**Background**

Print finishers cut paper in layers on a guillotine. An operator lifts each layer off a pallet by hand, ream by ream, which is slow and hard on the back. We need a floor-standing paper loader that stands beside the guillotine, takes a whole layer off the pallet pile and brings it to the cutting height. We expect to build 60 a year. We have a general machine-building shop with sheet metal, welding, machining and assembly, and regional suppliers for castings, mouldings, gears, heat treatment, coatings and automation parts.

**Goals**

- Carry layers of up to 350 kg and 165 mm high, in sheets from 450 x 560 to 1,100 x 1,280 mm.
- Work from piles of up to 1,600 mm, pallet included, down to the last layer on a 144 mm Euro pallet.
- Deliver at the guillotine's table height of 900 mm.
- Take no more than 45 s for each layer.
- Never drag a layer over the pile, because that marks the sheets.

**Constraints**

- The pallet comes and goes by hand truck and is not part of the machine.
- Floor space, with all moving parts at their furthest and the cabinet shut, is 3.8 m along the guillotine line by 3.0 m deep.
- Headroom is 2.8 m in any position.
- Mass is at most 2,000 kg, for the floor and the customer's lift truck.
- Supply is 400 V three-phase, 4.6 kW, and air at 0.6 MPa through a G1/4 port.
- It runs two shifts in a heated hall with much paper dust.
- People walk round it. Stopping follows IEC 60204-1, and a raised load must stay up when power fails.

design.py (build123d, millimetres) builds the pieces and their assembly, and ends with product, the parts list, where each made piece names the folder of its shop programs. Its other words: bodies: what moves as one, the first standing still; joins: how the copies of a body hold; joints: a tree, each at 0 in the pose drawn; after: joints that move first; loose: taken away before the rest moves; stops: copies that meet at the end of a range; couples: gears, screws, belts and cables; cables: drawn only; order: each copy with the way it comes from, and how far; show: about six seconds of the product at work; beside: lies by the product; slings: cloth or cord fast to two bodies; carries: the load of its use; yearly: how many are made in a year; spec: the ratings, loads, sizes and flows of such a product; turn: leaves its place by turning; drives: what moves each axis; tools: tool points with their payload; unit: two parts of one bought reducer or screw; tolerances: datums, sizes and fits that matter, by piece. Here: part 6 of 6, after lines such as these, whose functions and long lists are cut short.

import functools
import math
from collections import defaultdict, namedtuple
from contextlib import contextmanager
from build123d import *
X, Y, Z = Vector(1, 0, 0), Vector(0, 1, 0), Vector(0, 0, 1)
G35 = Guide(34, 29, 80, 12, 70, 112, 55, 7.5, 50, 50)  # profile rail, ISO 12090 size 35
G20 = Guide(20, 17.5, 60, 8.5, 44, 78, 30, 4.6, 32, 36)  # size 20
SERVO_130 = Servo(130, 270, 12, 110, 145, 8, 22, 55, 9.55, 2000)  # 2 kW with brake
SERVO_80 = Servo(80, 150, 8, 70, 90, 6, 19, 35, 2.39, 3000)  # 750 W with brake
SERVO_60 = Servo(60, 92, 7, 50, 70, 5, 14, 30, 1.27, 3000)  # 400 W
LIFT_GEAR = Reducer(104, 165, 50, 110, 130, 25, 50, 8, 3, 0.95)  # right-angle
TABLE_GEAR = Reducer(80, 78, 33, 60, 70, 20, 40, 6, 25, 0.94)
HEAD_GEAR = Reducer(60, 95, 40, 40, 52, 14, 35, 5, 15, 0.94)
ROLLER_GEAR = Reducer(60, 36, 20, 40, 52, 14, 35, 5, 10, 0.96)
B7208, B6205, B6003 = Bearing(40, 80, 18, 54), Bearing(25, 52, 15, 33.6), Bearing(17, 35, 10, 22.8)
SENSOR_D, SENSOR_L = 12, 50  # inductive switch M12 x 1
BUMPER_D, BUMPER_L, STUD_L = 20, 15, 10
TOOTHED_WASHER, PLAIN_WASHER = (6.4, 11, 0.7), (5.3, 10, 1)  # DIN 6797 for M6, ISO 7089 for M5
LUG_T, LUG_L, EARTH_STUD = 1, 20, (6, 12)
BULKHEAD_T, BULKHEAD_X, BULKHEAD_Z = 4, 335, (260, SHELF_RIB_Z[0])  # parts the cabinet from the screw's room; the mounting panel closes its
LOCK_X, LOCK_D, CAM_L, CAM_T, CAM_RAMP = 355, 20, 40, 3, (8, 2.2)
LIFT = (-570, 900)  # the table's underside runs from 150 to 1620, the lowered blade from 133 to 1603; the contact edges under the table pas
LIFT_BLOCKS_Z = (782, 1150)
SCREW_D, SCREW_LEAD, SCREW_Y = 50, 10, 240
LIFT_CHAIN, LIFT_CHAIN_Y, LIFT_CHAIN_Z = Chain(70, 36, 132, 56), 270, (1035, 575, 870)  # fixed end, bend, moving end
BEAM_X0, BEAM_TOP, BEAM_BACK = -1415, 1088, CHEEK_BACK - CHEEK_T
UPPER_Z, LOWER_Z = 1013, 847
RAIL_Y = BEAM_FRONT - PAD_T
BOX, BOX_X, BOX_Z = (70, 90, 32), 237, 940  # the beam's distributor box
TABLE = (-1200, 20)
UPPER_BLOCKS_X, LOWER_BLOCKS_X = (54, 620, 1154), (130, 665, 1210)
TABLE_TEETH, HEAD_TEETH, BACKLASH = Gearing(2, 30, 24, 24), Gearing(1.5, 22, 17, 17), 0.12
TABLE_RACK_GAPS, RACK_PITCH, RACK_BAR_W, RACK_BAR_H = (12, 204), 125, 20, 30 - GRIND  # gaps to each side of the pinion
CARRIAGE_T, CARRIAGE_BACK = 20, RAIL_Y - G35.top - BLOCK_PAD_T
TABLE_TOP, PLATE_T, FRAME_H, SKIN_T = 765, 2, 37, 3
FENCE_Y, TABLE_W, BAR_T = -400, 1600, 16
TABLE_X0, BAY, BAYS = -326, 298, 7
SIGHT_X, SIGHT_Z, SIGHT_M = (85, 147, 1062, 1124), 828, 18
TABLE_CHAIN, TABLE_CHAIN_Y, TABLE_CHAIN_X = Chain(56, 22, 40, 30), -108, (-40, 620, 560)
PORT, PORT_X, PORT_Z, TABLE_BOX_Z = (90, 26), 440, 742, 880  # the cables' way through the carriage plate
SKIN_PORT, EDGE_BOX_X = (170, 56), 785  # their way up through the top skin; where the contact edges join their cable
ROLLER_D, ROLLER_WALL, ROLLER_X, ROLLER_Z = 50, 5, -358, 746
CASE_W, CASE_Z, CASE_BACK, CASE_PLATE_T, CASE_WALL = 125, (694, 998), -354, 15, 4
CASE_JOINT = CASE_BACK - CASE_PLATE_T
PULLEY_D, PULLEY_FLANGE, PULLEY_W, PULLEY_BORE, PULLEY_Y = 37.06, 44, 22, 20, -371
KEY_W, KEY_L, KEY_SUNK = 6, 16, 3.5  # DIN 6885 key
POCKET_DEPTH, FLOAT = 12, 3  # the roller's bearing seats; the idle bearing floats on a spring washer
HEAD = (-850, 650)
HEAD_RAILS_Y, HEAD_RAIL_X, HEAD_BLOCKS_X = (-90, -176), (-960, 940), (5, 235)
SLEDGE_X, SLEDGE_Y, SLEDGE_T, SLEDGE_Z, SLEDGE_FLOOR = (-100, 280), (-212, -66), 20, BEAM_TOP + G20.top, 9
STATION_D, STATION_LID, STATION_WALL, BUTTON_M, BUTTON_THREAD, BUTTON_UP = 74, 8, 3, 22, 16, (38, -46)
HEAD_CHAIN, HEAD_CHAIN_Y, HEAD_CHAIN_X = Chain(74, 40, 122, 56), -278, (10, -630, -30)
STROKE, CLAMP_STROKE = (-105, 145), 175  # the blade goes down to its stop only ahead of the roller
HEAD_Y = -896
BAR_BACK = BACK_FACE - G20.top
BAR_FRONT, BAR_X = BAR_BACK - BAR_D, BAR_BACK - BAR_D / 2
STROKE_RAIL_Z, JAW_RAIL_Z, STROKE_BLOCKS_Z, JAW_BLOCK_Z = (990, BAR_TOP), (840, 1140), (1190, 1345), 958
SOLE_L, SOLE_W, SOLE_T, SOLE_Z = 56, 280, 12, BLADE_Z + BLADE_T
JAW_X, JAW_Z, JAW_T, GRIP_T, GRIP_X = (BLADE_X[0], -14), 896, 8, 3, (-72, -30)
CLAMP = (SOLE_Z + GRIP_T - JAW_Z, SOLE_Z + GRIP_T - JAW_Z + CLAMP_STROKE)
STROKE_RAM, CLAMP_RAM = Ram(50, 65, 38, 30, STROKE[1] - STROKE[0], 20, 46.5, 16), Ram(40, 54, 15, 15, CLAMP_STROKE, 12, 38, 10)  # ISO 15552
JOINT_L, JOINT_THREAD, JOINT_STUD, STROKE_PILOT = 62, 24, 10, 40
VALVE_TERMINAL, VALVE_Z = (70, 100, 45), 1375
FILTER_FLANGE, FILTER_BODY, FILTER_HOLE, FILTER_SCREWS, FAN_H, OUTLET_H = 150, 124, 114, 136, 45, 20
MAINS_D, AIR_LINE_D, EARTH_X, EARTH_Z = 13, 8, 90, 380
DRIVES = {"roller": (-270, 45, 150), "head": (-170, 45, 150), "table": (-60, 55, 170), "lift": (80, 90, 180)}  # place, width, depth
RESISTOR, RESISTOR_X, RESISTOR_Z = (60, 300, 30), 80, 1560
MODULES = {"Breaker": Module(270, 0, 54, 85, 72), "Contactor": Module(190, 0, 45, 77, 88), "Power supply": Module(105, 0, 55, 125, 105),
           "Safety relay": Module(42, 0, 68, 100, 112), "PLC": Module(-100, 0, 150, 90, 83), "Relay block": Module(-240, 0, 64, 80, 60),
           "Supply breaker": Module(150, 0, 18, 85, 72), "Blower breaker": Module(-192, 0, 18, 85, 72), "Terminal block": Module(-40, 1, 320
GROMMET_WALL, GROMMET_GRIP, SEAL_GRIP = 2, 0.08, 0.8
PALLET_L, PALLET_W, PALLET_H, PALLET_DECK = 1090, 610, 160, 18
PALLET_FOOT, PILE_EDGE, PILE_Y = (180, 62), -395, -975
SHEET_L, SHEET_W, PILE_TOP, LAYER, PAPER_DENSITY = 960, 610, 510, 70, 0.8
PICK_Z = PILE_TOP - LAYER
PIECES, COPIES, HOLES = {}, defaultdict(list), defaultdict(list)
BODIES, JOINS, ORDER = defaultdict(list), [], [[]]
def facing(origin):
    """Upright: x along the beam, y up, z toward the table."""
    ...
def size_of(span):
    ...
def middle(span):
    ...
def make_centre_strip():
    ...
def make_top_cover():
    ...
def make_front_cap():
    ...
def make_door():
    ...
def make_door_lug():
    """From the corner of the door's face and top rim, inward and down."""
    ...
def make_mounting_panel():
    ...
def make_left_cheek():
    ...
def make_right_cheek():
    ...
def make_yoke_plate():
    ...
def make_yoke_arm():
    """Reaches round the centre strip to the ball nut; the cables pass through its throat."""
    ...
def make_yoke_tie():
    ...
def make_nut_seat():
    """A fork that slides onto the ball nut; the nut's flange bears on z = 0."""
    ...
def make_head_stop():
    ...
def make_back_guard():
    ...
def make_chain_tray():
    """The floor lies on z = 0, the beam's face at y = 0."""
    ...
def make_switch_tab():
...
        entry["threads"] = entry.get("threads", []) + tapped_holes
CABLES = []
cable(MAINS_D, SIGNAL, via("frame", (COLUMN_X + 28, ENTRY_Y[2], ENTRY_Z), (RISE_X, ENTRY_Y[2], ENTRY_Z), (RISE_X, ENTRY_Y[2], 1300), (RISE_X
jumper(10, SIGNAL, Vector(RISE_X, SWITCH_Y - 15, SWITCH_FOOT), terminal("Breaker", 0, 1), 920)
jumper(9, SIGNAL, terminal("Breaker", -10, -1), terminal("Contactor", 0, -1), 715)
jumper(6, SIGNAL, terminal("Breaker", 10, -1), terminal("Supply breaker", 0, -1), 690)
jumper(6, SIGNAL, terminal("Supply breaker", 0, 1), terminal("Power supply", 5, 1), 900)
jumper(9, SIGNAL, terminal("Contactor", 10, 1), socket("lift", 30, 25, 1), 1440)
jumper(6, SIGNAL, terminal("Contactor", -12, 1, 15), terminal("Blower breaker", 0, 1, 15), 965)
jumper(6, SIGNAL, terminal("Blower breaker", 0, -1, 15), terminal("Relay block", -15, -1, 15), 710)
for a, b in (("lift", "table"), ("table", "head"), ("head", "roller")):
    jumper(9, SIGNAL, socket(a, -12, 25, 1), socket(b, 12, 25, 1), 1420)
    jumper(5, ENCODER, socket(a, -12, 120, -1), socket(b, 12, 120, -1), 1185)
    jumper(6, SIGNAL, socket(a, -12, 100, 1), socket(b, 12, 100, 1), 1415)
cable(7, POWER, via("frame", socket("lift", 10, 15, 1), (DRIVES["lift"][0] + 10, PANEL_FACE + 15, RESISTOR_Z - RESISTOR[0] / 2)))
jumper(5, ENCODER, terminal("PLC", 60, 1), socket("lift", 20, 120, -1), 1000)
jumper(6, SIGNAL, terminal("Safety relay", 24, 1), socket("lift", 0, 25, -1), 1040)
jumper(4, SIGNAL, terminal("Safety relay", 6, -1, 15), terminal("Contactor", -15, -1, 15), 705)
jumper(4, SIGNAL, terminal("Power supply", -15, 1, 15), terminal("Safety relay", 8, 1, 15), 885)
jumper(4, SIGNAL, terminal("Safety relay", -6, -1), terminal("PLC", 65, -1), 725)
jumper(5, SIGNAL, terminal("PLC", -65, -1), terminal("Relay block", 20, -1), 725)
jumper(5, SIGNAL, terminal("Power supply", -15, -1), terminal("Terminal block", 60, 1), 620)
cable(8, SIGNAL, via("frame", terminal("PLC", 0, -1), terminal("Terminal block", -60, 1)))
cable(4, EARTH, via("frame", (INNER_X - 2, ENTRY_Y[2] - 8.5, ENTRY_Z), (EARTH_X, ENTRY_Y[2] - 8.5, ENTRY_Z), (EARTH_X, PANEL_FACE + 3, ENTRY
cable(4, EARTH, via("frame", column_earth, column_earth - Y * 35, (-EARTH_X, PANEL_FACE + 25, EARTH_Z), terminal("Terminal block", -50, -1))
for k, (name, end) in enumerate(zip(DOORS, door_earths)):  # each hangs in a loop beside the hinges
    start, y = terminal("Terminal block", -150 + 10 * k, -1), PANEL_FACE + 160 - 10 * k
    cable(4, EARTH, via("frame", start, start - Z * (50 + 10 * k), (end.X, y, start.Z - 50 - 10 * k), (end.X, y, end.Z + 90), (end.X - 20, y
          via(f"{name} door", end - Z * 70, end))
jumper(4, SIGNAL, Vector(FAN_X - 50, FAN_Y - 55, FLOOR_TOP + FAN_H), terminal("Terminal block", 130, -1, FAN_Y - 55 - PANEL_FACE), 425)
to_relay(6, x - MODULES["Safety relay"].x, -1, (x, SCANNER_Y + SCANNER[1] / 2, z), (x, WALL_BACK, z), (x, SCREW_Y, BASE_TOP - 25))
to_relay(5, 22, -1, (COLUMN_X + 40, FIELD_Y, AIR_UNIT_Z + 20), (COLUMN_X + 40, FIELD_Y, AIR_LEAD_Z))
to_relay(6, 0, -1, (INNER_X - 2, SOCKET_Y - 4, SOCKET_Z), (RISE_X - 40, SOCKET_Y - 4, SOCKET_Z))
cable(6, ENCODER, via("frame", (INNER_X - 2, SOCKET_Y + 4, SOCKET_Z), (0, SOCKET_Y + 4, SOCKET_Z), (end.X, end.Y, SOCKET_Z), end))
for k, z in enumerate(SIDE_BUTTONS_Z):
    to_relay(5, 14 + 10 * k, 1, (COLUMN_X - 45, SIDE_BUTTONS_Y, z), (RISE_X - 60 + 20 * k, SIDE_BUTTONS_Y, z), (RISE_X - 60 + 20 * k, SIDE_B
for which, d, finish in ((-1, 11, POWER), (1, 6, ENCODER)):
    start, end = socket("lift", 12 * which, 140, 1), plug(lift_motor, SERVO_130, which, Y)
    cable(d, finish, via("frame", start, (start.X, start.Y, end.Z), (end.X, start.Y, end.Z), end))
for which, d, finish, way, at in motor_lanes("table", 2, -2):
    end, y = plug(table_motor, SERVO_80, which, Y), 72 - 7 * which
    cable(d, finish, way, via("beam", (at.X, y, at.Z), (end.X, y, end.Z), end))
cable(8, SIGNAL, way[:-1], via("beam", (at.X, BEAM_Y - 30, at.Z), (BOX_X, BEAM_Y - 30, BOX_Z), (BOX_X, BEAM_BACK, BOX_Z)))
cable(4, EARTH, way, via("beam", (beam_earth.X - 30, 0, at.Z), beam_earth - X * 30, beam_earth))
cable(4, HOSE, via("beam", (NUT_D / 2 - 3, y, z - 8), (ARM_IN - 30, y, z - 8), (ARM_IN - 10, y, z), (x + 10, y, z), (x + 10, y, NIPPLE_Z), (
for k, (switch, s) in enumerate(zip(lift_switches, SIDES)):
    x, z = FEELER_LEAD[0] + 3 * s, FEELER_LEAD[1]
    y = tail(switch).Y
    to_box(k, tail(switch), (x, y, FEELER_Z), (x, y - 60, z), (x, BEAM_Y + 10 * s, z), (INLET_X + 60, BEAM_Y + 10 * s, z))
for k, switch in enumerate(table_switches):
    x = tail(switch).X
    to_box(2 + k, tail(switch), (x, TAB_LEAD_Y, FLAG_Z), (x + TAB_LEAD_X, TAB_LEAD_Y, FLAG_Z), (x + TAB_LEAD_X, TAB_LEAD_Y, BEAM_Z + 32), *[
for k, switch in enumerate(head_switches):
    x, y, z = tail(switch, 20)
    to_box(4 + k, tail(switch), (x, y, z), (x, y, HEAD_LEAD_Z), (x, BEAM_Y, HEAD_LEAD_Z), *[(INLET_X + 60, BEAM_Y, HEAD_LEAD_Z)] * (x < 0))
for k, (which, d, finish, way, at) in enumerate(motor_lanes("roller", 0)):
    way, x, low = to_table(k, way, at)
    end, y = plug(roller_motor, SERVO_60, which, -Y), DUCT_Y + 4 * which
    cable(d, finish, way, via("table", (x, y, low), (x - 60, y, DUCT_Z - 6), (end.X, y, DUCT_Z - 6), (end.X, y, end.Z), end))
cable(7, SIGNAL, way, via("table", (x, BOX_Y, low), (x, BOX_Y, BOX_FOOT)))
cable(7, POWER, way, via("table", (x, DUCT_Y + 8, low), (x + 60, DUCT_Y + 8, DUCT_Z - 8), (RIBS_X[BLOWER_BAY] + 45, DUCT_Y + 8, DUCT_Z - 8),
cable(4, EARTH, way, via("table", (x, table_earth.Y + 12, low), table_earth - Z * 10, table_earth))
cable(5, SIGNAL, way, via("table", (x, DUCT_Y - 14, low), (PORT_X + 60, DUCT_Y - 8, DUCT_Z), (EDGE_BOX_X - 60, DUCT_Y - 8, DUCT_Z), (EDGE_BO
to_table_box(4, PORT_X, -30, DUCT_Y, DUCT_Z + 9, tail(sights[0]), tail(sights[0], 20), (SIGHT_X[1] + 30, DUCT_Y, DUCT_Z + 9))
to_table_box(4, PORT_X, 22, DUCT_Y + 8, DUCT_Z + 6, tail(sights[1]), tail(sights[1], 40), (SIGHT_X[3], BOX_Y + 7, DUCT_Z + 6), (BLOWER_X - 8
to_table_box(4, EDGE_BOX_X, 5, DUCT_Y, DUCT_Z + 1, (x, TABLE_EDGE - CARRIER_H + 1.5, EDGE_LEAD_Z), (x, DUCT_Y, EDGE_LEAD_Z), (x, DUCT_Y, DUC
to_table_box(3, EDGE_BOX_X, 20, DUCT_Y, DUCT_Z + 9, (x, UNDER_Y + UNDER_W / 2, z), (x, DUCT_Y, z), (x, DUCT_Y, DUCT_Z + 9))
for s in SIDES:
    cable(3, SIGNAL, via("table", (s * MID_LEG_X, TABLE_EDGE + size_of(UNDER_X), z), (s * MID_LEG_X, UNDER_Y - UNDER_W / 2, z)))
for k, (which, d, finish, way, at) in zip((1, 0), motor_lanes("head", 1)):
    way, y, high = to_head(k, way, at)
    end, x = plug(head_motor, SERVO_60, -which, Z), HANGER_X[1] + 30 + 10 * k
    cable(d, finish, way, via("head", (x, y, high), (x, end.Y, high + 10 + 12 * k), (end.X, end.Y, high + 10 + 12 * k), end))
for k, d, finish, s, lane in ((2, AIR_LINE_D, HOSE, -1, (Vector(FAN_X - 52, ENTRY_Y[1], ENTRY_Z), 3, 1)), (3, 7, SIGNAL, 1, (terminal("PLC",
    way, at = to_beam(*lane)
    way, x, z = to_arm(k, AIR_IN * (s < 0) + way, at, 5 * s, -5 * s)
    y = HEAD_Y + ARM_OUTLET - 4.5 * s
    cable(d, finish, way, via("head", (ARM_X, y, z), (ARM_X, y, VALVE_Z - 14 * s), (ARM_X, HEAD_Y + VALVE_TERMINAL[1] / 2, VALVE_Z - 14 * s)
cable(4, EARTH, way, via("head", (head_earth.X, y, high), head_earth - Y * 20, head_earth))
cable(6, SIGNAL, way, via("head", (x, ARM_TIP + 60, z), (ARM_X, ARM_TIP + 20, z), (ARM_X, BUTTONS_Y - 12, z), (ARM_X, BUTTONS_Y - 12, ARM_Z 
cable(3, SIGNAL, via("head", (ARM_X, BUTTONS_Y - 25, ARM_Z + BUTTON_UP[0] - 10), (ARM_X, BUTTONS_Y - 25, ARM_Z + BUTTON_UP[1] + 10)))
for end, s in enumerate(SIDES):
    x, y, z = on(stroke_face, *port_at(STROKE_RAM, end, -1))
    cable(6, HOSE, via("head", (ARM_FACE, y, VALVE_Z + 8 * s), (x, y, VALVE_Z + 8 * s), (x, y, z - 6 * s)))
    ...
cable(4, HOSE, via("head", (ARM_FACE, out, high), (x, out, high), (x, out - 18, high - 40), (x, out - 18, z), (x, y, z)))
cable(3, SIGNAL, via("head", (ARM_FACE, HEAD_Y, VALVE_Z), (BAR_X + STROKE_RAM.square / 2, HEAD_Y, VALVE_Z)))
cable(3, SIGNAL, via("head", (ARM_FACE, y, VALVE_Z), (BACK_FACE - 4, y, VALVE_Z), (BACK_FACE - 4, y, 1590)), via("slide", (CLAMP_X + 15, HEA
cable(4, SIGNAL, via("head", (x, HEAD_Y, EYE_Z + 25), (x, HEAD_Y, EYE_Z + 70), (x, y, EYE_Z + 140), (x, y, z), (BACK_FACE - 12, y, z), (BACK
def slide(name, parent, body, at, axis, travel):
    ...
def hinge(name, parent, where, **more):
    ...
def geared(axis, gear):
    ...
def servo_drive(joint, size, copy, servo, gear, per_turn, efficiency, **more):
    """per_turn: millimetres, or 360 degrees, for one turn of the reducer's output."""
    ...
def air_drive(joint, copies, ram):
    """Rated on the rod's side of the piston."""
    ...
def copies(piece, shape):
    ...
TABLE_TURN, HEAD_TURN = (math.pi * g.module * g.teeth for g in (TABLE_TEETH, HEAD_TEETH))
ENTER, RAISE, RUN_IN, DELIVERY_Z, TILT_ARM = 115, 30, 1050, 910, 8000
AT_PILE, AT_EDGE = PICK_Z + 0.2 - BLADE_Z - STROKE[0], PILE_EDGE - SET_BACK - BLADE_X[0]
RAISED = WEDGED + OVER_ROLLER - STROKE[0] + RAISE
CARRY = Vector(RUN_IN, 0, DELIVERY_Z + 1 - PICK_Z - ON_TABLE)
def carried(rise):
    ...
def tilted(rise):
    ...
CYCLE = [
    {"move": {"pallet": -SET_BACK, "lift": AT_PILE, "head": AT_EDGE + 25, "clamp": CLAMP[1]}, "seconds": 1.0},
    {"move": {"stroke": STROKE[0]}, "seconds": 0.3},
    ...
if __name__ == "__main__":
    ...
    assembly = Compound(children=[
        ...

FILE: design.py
        *copies("Button screw M6x16", make_screw("Button screw M6x16")),  # Button screw M6x16
        *copies("Left cheek", make_left_cheek()),  # Left cheek
        *copies("Cap screw M10x45", make_screw("Cap screw M10x45")),  # Cap screw M10x45
        *copies("Right cheek", make_right_cheek()),  # Right cheek
        *copies("Yoke plate", make_yoke_plate()),  # Yoke plate
        *copies("Yoke arm", make_yoke_arm()),  # Yoke arm
        *copies("Nut seat", make_nut_seat()),  # Nut seat
        *copies("Yoke tie", make_yoke_tie()),  # Yoke tie
        *copies("Loom clamp", make_loom_clamp()),  # Loom clamp
        *copies("Button screw M5x10", make_screw("Button screw M5x10")),  # Button screw M5x10
        *copies("Grease nipple", make_grease_nipple()),  # Grease nipple
        *copies("Cap screw M10x30", make_screw("Cap screw M10x30")),  # Cap screw M10x30
        *copies("Grommet 76x30", make_grommet(76, 30)),  # Grommet 76x30
        *copies("Earth lug", make_earth_lug()),  # Earth lug
        *copies("Toothed washer", make_ring(*TOOTHED_WASHER)),  # Toothed washer
        *copies("Button screw M6x10", make_screw("Button screw M6x10")),  # Button screw M6x10
        *copies("Grommet 16x10", make_grommet(16, 10)),  # Grommet 16x10
        *copies("Grommet 60x10", make_grommet(60, 10)),  # Grommet 60x10
        *copies("Distributor box", make_unit("Distributor box", *BOX)),  # Distributor box
        *copies("Cap screw M5x10", make_screw("Cap screw M5x10")),  # Cap screw M5x10
        *copies("Switch tab", make_switch_tab()),  # Switch tab
        *copies("Limit switch", make_barrel_sensor(SENSOR_D)),  # Limit switch
        *copies("Switch nut", make_nut(SENSOR_D, 18)),  # Switch nut
        *copies("Switch bracket", make_switch_bracket()),  # Switch bracket
        *copies("Cap screw M6x16", make_screw("Cap screw M6x16")),  # Cap screw M6x16
        *copies("Cap screw M10x35", make_screw("Cap screw M10x35")),  # Cap screw M10x35
        *copies("Centre strip", make_centre_strip()),  # Centre strip
        *copies("Back guard", make_back_guard()),  # Back guard
        *copies("Button screw M6x12", make_screw("Button screw M6x12")),  # Button screw M6x12
        *copies("Lift cable chain", make_cable_chain("Lift cable chain", LIFT_CHAIN, *LIFT_RUNS)),  # Lift cable chain
        *copies("Button screw M4x6", make_screw("Button screw M4x6")),  # Button screw M4x6
        *copies("Table skin", make_table_skin()),  # Table skin
        *copies("Carriage plate", make_carriage_plate()),  # Carriage plate
        *copies("Nose rib", make_nose_rib()),  # Nose rib
        *copies("Table rib", make_table_rib()),  # Table rib
        *copies("End bar", make_end_bar()),  # End bar
        *copies("Edge bar", make_edge_bar()),  # Edge bar
        *copies("Root bar", make_root_bar()),  # Root bar
        *copies("Blower deck", make_blower_deck()),  # Blower deck
        *copies("Top skin", make_top_skin()),  # Top skin
        *copies("Rack bar", make_rack_bar()),  # Rack bar
        *copies("Block pad", make_block_pad()),  # Block pad
        *copies("Hanging bar", make_hanging_bar()),  # Hanging bar
        *copies("Striker", make_striker()),  # Striker
        *copies("Chain ledge", make_chain_ledge()),  # Chain ledge
        *copies("Switch flag", make_switch_flag()),  # Switch flag
        *copies("Rack shield", make_rack_shield()),  # Rack shield
        *copies("Rack guard", make_rack_guard()),  # Rack guard
        *copies("Oval grommet", make_oval_grommet(PORT, CARRIAGE_T)),  # Oval grommet
        *copies("Skin grommet", make_oval_grommet(SKIN_PORT, SKIN_T)),  # Skin grommet
        *copies("Grommet 36x12", make_grommet(36, 12)),  # Grommet 36x12
        *copies("Table rack", make_rack("Table rack", TABLE_TEETH, TABLE_RACK_GAPS)),  # Table rack
        *copies("Cap screw M6x30", make_screw("Cap screw M6x30")),  # Cap screw M6x30
        *copies("Drive plate", make_drive_plate()),  # Drive plate
        *copies("Roller reducer", make_reducer_housing("Roller reducer", ROLLER_GEAR, SERVO_60)),  # Roller reducer
        *copies("Roller reducer input", make_reducer_input(ROLLER_GEAR, SERVO_60)),  # Roller reducer input
        *copies("Roller reducer output", make_reducer_output("Roller reducer output", ROLLER_GEAR, SERVO_60, CASE_BACK - PULLEY_Y)),  # Roller reducer output
        *copies("Servo 60", make_servo_case("Servo 60", SERVO_60)),  # Servo 60
        *copies("Servo 60 rotor", make_servo_rotor(SERVO_60)),  # Servo 60 rotor
        *copies("Washer M5", make_ring(*PLAIN_WASHER)),  # Washer M5
        *copies("Motor pulley", make_pulley("Motor pulley", ROLLER_GEAR.shaft, ROLLER_GEAR.key)),  # Motor pulley
        *copies("Belt cover", make_belt_cover()),  # Belt cover
        *copies("Roller tube", make_roller_tube()),  # Roller tube
        *copies("Drive journal", make_drive_journal()),  # Drive journal
        *copies("Idle journal", make_idle_journal()),  # Idle journal
        *copies("Key", make_key()),  # Key
        *copies("Roller pulley", make_pulley("Roller pulley", PULLEY_BORE, KEY_W, CASE_JOINT + POCKET_DEPTH - B6003.w - PULLEY_Y)),  # Roller pulley
        *copies("Roller bearing inner ring", make_inner_ring(B6003)),  # Roller bearing inner ring
        *copies("Roller bearing outer ring", make_outer_ring(B6003)),  # Roller bearing outer ring
        *copies("Belt", make_belt()),  # Belt
        *copies("Belt lid", make_belt_lid()),  # Belt lid
        *copies("Flush screw M4x12", make_screw("Flush screw M4x12")),  # Flush screw M4x12
        *copies("Corner block", make_corner_block()),  # Corner block
        *copies("Spring washer", make_spring_washer()),  # Spring washer
        *copies("Cap screw M8x35", make_screw("Cap screw M8x35")),  # Cap screw M8x35
        *copies("Grommet 8x16", make_grommet(8, 16)),  # Grommet 8x16
        *copies("Edge carrier", make_edge_carrier()),  # Edge carrier
        *copies("Safety edge", make_safety_edge()),  # Safety edge
        *copies("Grommet 8x3", make_grommet(8, 3)),  # Grommet 8x3
        *copies("Grommet 8x8", make_grommet(8, 8)),  # Grommet 8x8
        *copies("Crush edge", make_crush_edge()),  # Crush edge
        *copies("Table plate", make_table_plate()),  # Table plate
        *copies("Air valve", make_air_valve()),  # Air valve
        *copies("Blower", make_blower()),  # Blower
        *copies("Edge box", make_unit("Edge box", *BOX)),  # Edge box
        *copies("Fence", make_fence()),  # Fence
        *copies("Paper sensor", make_barrel_sensor(SIGHT_M)),  # Paper sensor
        *copies("Sensor nut", make_nut(SIGHT_M, 24)),  # Sensor nut
        *copies("Button screw M5x12", make_screw("Button screw M5x12")),  # Button screw M5x12
        *copies("Carriage apron", make_carriage_apron()),  # Carriage apron
        *copies("Table cable chain", make_cable_chain("Table cable chain", TABLE_CHAIN, *TABLE_RUNS)),  # Table cable chain
        *copies("Chain tray", make_chain_tray()),  # Chain tray
        *copies("Grommet 22x12", make_grommet(22, 12)),  # Grommet 22x12
        *copies("Head block", make_block("Head block", G20)),  # Head block
        *copies("Head carriage", make_head_carriage()),  # Head carriage
        *copies("Upright", make_upright()),  # Upright
        *copies("Knee", make_knee()),  # Knee
        *copies("Cap screw M6x25", make_screw("Cap screw M6x25")),  # Cap screw M6x25
        *copies("Head reducer", make_reducer_housing("Head reducer", HEAD_GEAR, SERVO_60)),  # Head reducer
        *copies("Head reducer input", make_reducer_input(HEAD_GEAR, SERVO_60)),  # Head reducer input
        *copies("Head reducer output", make_reducer_output("Head reducer output", HEAD_GEAR, SERVO_60, SLEDGE_FLOOR)),  # Head reducer output
        *copies("Flush screw M5x20", make_screw("Flush screw M5x20")),  # Flush screw M5x20
        *copies("Head pinion", make_head_pinion()),  # Head pinion
        *copies("Nip guard", make_nip_guard()),  # Nip guard
        *copies("Cap screw M4x30", make_screw("Cap screw M4x30")),  # Cap screw M4x30
        *copies("Arm", make_arm()),  # Arm
        *copies("Grommet 40x20", make_grommet(40, 20)),  # Grommet 40x20
        *copies("Head stop", make_head_stop()),  # Head stop
        *copies("Cap screw M6x50", make_screw("Cap screw M6x50")),  # Cap screw M6x50
        *copies("Bumper", make_buffer(BUMPER_D, BUMPER_L, 6)),  # Bumper
        *copies("Chain hanger", make_chain_hanger()),  # Chain hanger
        *copies("Head cable chain", make_cable_chain("Head cable chain", HEAD_CHAIN, *HEAD_RUNS)),  # Head cable chain
        *copies("Clinch nut M4", make_clinch_nut(4)),  # Clinch nut M4
        *copies("Slot nut", make_slot_nut()),  # Slot nut
        *copies("Sole", make_sole()),  # Sole
        *copies("Slide bar", make_slide_bar()),  # Slide bar
        *copies("Flush screw M10x30", make_screw("Flush screw M10x30")),  # Flush screw M10x30
        *copies("Stroke rail", make_rail("Stroke rail", G20, size_of(STROKE_RAIL_Z))),  # Stroke rail
        *copies("Jaw rail", make_rail("Jaw rail", G20, size_of(JAW_RAIL_Z))),  # Jaw rail
        *copies("Blade", make_blade()),  # Blade
        *copies("Flush screw M6x20", make_screw("Flush screw M6x20")),  # Flush screw M6x20
        *copies("Floating joint", make_floating_joint()),  # Floating joint
        *copies("Jaw block", make_block("Jaw block", G20)),  # Jaw block
        *copies("Stroke block", make_block("Stroke block", G20)),  # Stroke block
        *copies("Jaw", make_jaw()),  # Jaw
        *copies("Jaw web", make_jaw_web()),  # Jaw web
        *copies("Grip pad", make_grip_pad()),  # Grip pad
        *copies("Rod block", make_rod_block()),  # Rod block
        *copies("Cylinder cradle", make_cylinder_cradle()),  # Cylinder cradle
        *copies("Clamp cylinder", make_cylinder("Clamp cylinder", CLAMP_RAM, 1)),  # Clamp cylinder
        *copies("Clamp piston", make_piston_rod(CLAMP_RAM, CLAMP_THREAD)),  # Clamp piston
        *copies("Clamp rod nut", make_nut(CLAMP_RAM.thread, 16)),  # Clamp rod nut
        *copies("Cylinder shoe", make_cylinder_shoe()),  # Cylinder shoe
        *copies("Stroke cylinder", make_cylinder("Stroke cylinder", STROKE_RAM, -1, STROKE_PILOT)),  # Stroke cylinder
        *copies("Stroke piston", make_piston_rod(STROKE_RAM, STROKE_THREAD)),  # Stroke piston
        *copies("Rod lock", make_rod_lock()),  # Rod lock
        *copies("Cap screw M8x100", make_screw("Cap screw M8x100")),  # Cap screw M8x100
        *copies("Stroke rod nut", make_nut(STROKE_RAM.thread, 24)),  # Stroke rod nut
        *copies("Back plate", make_back_plate()),  # Back plate
        *copies("Hood roof", make_hood_roof()),  # Hood roof
        *copies("Flush screw M6x25", make_screw("Flush screw M6x25")),  # Flush screw M6x25
        *copies("Hood stay", make_hood_stay()),  # Hood stay
        *copies("Valve terminal", make_unit("Valve terminal", *VALVE_TERMINAL)),  # Valve terminal
        *copies("Cap screw M8x22", make_screw("Cap screw M8x22")),  # Cap screw M8x22
        *copies("Hood", make_hood()),  # Hood
        *copies("Pile sensor", make_pile_sensor()),  # Pile sensor
        *copies("Button screw M4x8", make_screw("Button screw M4x8")),  # Button screw M4x8
        *copies("Button box", make_button_box()),  # Button box
        *copies("Button lid", make_button_lid()),  # Button lid
        *copies("Stop button", make_button(40, 30)),  # Stop button
        *copies("Button nut", make_ring(BUTTON_M, 29, 5)),  # Button nut
        *copies("Start button", make_button(30, 22)),  # Start button
        *copies("Cap screw M4x12", make_screw("Cap screw M4x12")),  # Cap screw M4x12
        *copies("Filter fan", make_filter("Filter fan", FAN_H)),  # Filter fan
        *copies("Loom seal", make_oval_grommet(PORT, BULKHEAD_T, SEAL_GRIP)),  # Loom seal
        *copies("Grommet 15x4", make_grommet(15, 4)),  # Grommet 15x4
        *copies("Mounting panel", make_mounting_panel()),  # Mounting panel
        *copies("Drive 400 W", make_servo_drive("Drive 400 W", *DRIVES["head"][1:])),  # Drive 400 W
        *copies("Clinch nut M5", make_clinch_nut(5)),  # Clinch nut M5
        *copies("Drive 750 W", make_servo_drive("Drive 750 W", *DRIVES["table"][1:])),  # Drive 750 W
        *copies("Drive 2 kW", make_servo_drive("Drive 2 kW", *DRIVES["lift"][1:])),  # Drive 2 kW
        *copies("Braking resistor", make_unit("Braking resistor", *RESISTOR)),  # Braking resistor
        *copies("Outlet filter", make_filter("Outlet filter", OUTLET_H)),  # Outlet filter
        *copies("DIN rail", make_din_rail()),  # DIN rail
        *copies("Breaker", make_module(MODULES["Breaker"])),  # Breaker
        *copies("Contactor", make_module(MODULES["Contactor"])),  # Contactor
        *copies("Power supply", make_module(MODULES["Power supply"])),  # Power supply
        *copies("Safety relay", make_module(MODULES["Safety relay"])),  # Safety relay
        *copies("PLC", make_module(MODULES["PLC"])),  # PLC
        *copies("Relay block", make_module(MODULES["Relay block"])),  # Relay block
        *copies("Supply breaker", make_module(MODULES["Supply breaker"])),  # Supply breaker
        *copies("Blower breaker", make_module(MODULES["Blower breaker"])),  # Blower breaker
        *copies("Terminal block", make_module(MODULES["Terminal block"])),  # Terminal block
        *copies("Clinch nut M6", make_clinch_nut(6)),  # Clinch nut M6
        *copies("Blanking plug", make_blanking_plug()),  # Blanking plug
        *copies("Air inlet", make_gland(AIR_LINE_D)),  # Air inlet
        *copies("Cable gland", make_gland(MAINS_D)),  # Cable gland
        *copies("Panel socket", make_panel_socket()),  # Panel socket
        *copies("Reset button", make_button(30, 22)),  # Reset button
        *copies("Air unit", make_air_unit()),  # Air unit
        *copies("Grommet 9x8", make_grommet(9, 8)),  # Grommet 9x8
        *copies("Main switch", make_main_switch()),  # Main switch
        *copies("Switch plate", make_switch_plate()),  # Switch plate
        *copies("Button screw M4x20", make_screw("Button screw M4x20")),  # Button screw M4x20
        *copies("Switch knob", make_switch_knob()),  # Switch knob
        *copies("Cap screw M3x12", make_screw("Cap screw M3x12")),  # Cap screw M3x12
        *copies("Top cover", make_top_cover()),  # Top cover
        *copies("Front cap", make_front_cap()),  # Front cap
        *copies("Door gasket", make_door_gasket()),  # Door gasket
        *copies("Door", make_door()),  # Door
        *copies("Hinge socket", make_hinge_socket()),  # Hinge socket
        *copies("Door lug", make_door_lug()),  # Door lug
        *copies("Earth stud", make_earth_stud()),  # Earth stud
        *copies("Earth nut", make_nut(EARTH_STUD[0], 10, 5.2)),  # Earth nut
        *copies("Cable tie", make_cable_tie()),  # Cable tie
        *copies("Lock body", make_lock_body()),  # Lock body
        *copies("Lock spindle", make_lock_spindle()),  # Lock spindle
        *copies("Lock nut", make_nut(LOCK_D, 30)),  # Lock nut
        *copies("Lock cam", make_lock_cam()),  # Lock cam
        *copies("Pallet", make_pallet()),  # Pallet
        *copies("Paper pile", make_paper(PICK_Z - PALLET_H)),  # Paper pile
        *copies("Paper layer", make_paper(LAYER)),  # Paper layer
    ])

product = {
    "name": "Single-column servo paper loader",
    "yearly": 60,

    "pieces": PIECES,
    "bodies": dict(BODIES),
    "joins": JOINS,
    "joints": [
        slide("lift", "frame", "beam", (0, 0, middle(LIFT_BLOCKS_Z)), Z, LIFT),
        hinge("lift output", "frame", lift_face),
        hinge("lift rotor", "frame", lift_motor),
        slide("table", "beam", "table", (UPPER_BLOCKS_X[1], RAIL_Y - G35.h, middle((UPPER_Z, LOWER_Z))), X, TABLE),
        hinge("table output", "beam", pinion_face),
        hinge("table rotor", "beam", table_motor),
        hinge("roller", "table", facing((ROLLER_X, FENCE_Y, ROLLER_Z))),
        hinge("roller output", "table", roller_face),
        hinge("roller rotor", "table", roller_motor),
        slide("head", "beam", "head", (middle(HEAD_BLOCKS_X), middle(HEAD_RAILS_Y), BEAM_TOP + G20.h), X, HEAD),
        hinge("head output", "head", head_face),
        hinge("head rotor", "head", head_motor),
        {**slide("stroke", "head", "slide", (BAR_BACK + G20.h, HEAD_Y, middle(STROKE_BLOCKS_Z)), Z, STROKE), "after": {"head": AT_EDGE}},
        slide("clamp", "slide", "jaw", (BAR_FRONT - G20.h, HEAD_Y, JAW_BLOCK_Z), Z, CLAMP),
        *[hinge(f"{name} door", "frame", hinges[0], range=[0, 170], holds_by="hand", lifts_off=True) for name, hinges in zip(DOORS, hinge_places)],
        *[hinge(f"{name} lock", f"{name} door", where, range=[0, 90], holds_by=[f"Lock body-{k + 1}", f"Lock spindle-{k + 1}"]) for k, (name, where) in enumerate(zip(DOORS, COPIES["Lock body"]))],
        {**slide("pallet", "frame", "pallet", (PILE_EDGE, PILE_Y, 0), X, (-1200, 0)), "loose": True},
        {"name": "layer", "type": "turn-slide", "on": "pallet", "moves": "layer", "at": [PILE_EDGE - TILT_ARM, PILE_Y, PICK_Z], "axis": list(CARRY.normalized()), "about": list(-Y),
         "range": {"slide": [0, carried(1300)], "turn": [0, tilted(RAISED)]}, "loose": True, "after": {"lift": LIFT[1], "table": TABLE[0]}},
    ],
    "stops": [
        {"joint": "lift", "at": LIFT[0], "between": [arms[0], low_buffers[0]]},
        {"joint": "lift", "at": LIFT[1], "between": [arms[1], top_buffer]},
        *[{"joint": "table", "at": end, "between": [striker, buffers[0]]} for end, striker, buffers in zip(TABLE, strikers, table_bumpers)],
        *[{"joint": "head", "at": end, "between": [sledge, bumper]} for end, bumper in zip(HEAD, head_bumpers)],
        *[{"joint": "stroke", "at": end, "between": stroke_ram} for end in STROKE],
        *[{"joint": "clamp", "at": end, "between": clamp_ram} for end in CLAMP],
    ],
    "couples": [
        {"follows": "lift output", "drive": "lift", "ratio": 360 / SCREW_LEAD, "between": [ball_screw, ball_nut], "unit": True},
        {"follows": "table output", "drive": "table", "ratio": -360 / TABLE_TURN, "between": [table_pinion, table_rack]},
        {"follows": "head output", "drive": "head", "ratio": 360 / HEAD_TURN, "between": [head_pinion, head_rack]},
        {"follows": "roller output", "drive": "roller", "between": [motor_pulley, roller_pulley], "belt": belt},
        geared("Lift", LIFT_GEAR), geared("Table", TABLE_GEAR), geared("Head", HEAD_GEAR), geared("Roller", ROLLER_GEAR),
    ],
    "drives": [
        servo_drive("lift", 130, 1, SERVO_130, LIFT_GEAR, SCREW_LEAD, 0.9, brake=True),
        servo_drive("table", 80, 1, SERVO_80, TABLE_GEAR, TABLE_TURN, 0.97, brake=True),
        servo_drive("roller", 60, 1, SERVO_60, ROLLER_GEAR, 360, 0.97),
        servo_drive("head", 60, 2, SERVO_60, HEAD_GEAR, HEAD_TURN, 0.97),
        {**air_drive("stroke", stroke_ram, STROKE_RAM), "brake": True},  # the rod lock
        air_drive("clamp", clamp_ram, CLAMP_RAM),
    ],
    "tools": [{"on": table_plate, "at": [TABLE_X0 + 640, FENCE_Y - 550, TABLE_TOP], "payload_kg": 350},
              {"on": blade, "at": [middle(GRIP_X), HEAD_Y, SOLE_Z], "payload_kg": 40}],  # the lifted edge of a layer, estimated
    "carries": [{"on": [table_plate], "newtons": 3430}],
    "slings": [[lift_chain, "frame", "beam"], [table_chain, "beam", "table"], [head_chain, "beam", "head"]],  # chains of rigid links that roll, and never come taut
    "tolerances": {"together": [["Left cheek", "Beam"], ["Right cheek", "Beam"]]},
    "cables": CABLES,
    "order": ORDER[0],
    "beside": [pallet, pile],
    "show": CYCLE,
    "spec": {"size": [None, None, 2170], "grams": 1820000, "volts": 400, "watts": 4600, "mates": [[air_unit, "G1/4"]],
             "loads": [{"on": blade, "newtons": 400, "way": [0, 0, -1], "at": [middle(GRIP_X), HEAD_Y, SOLE_Z]}]},
}
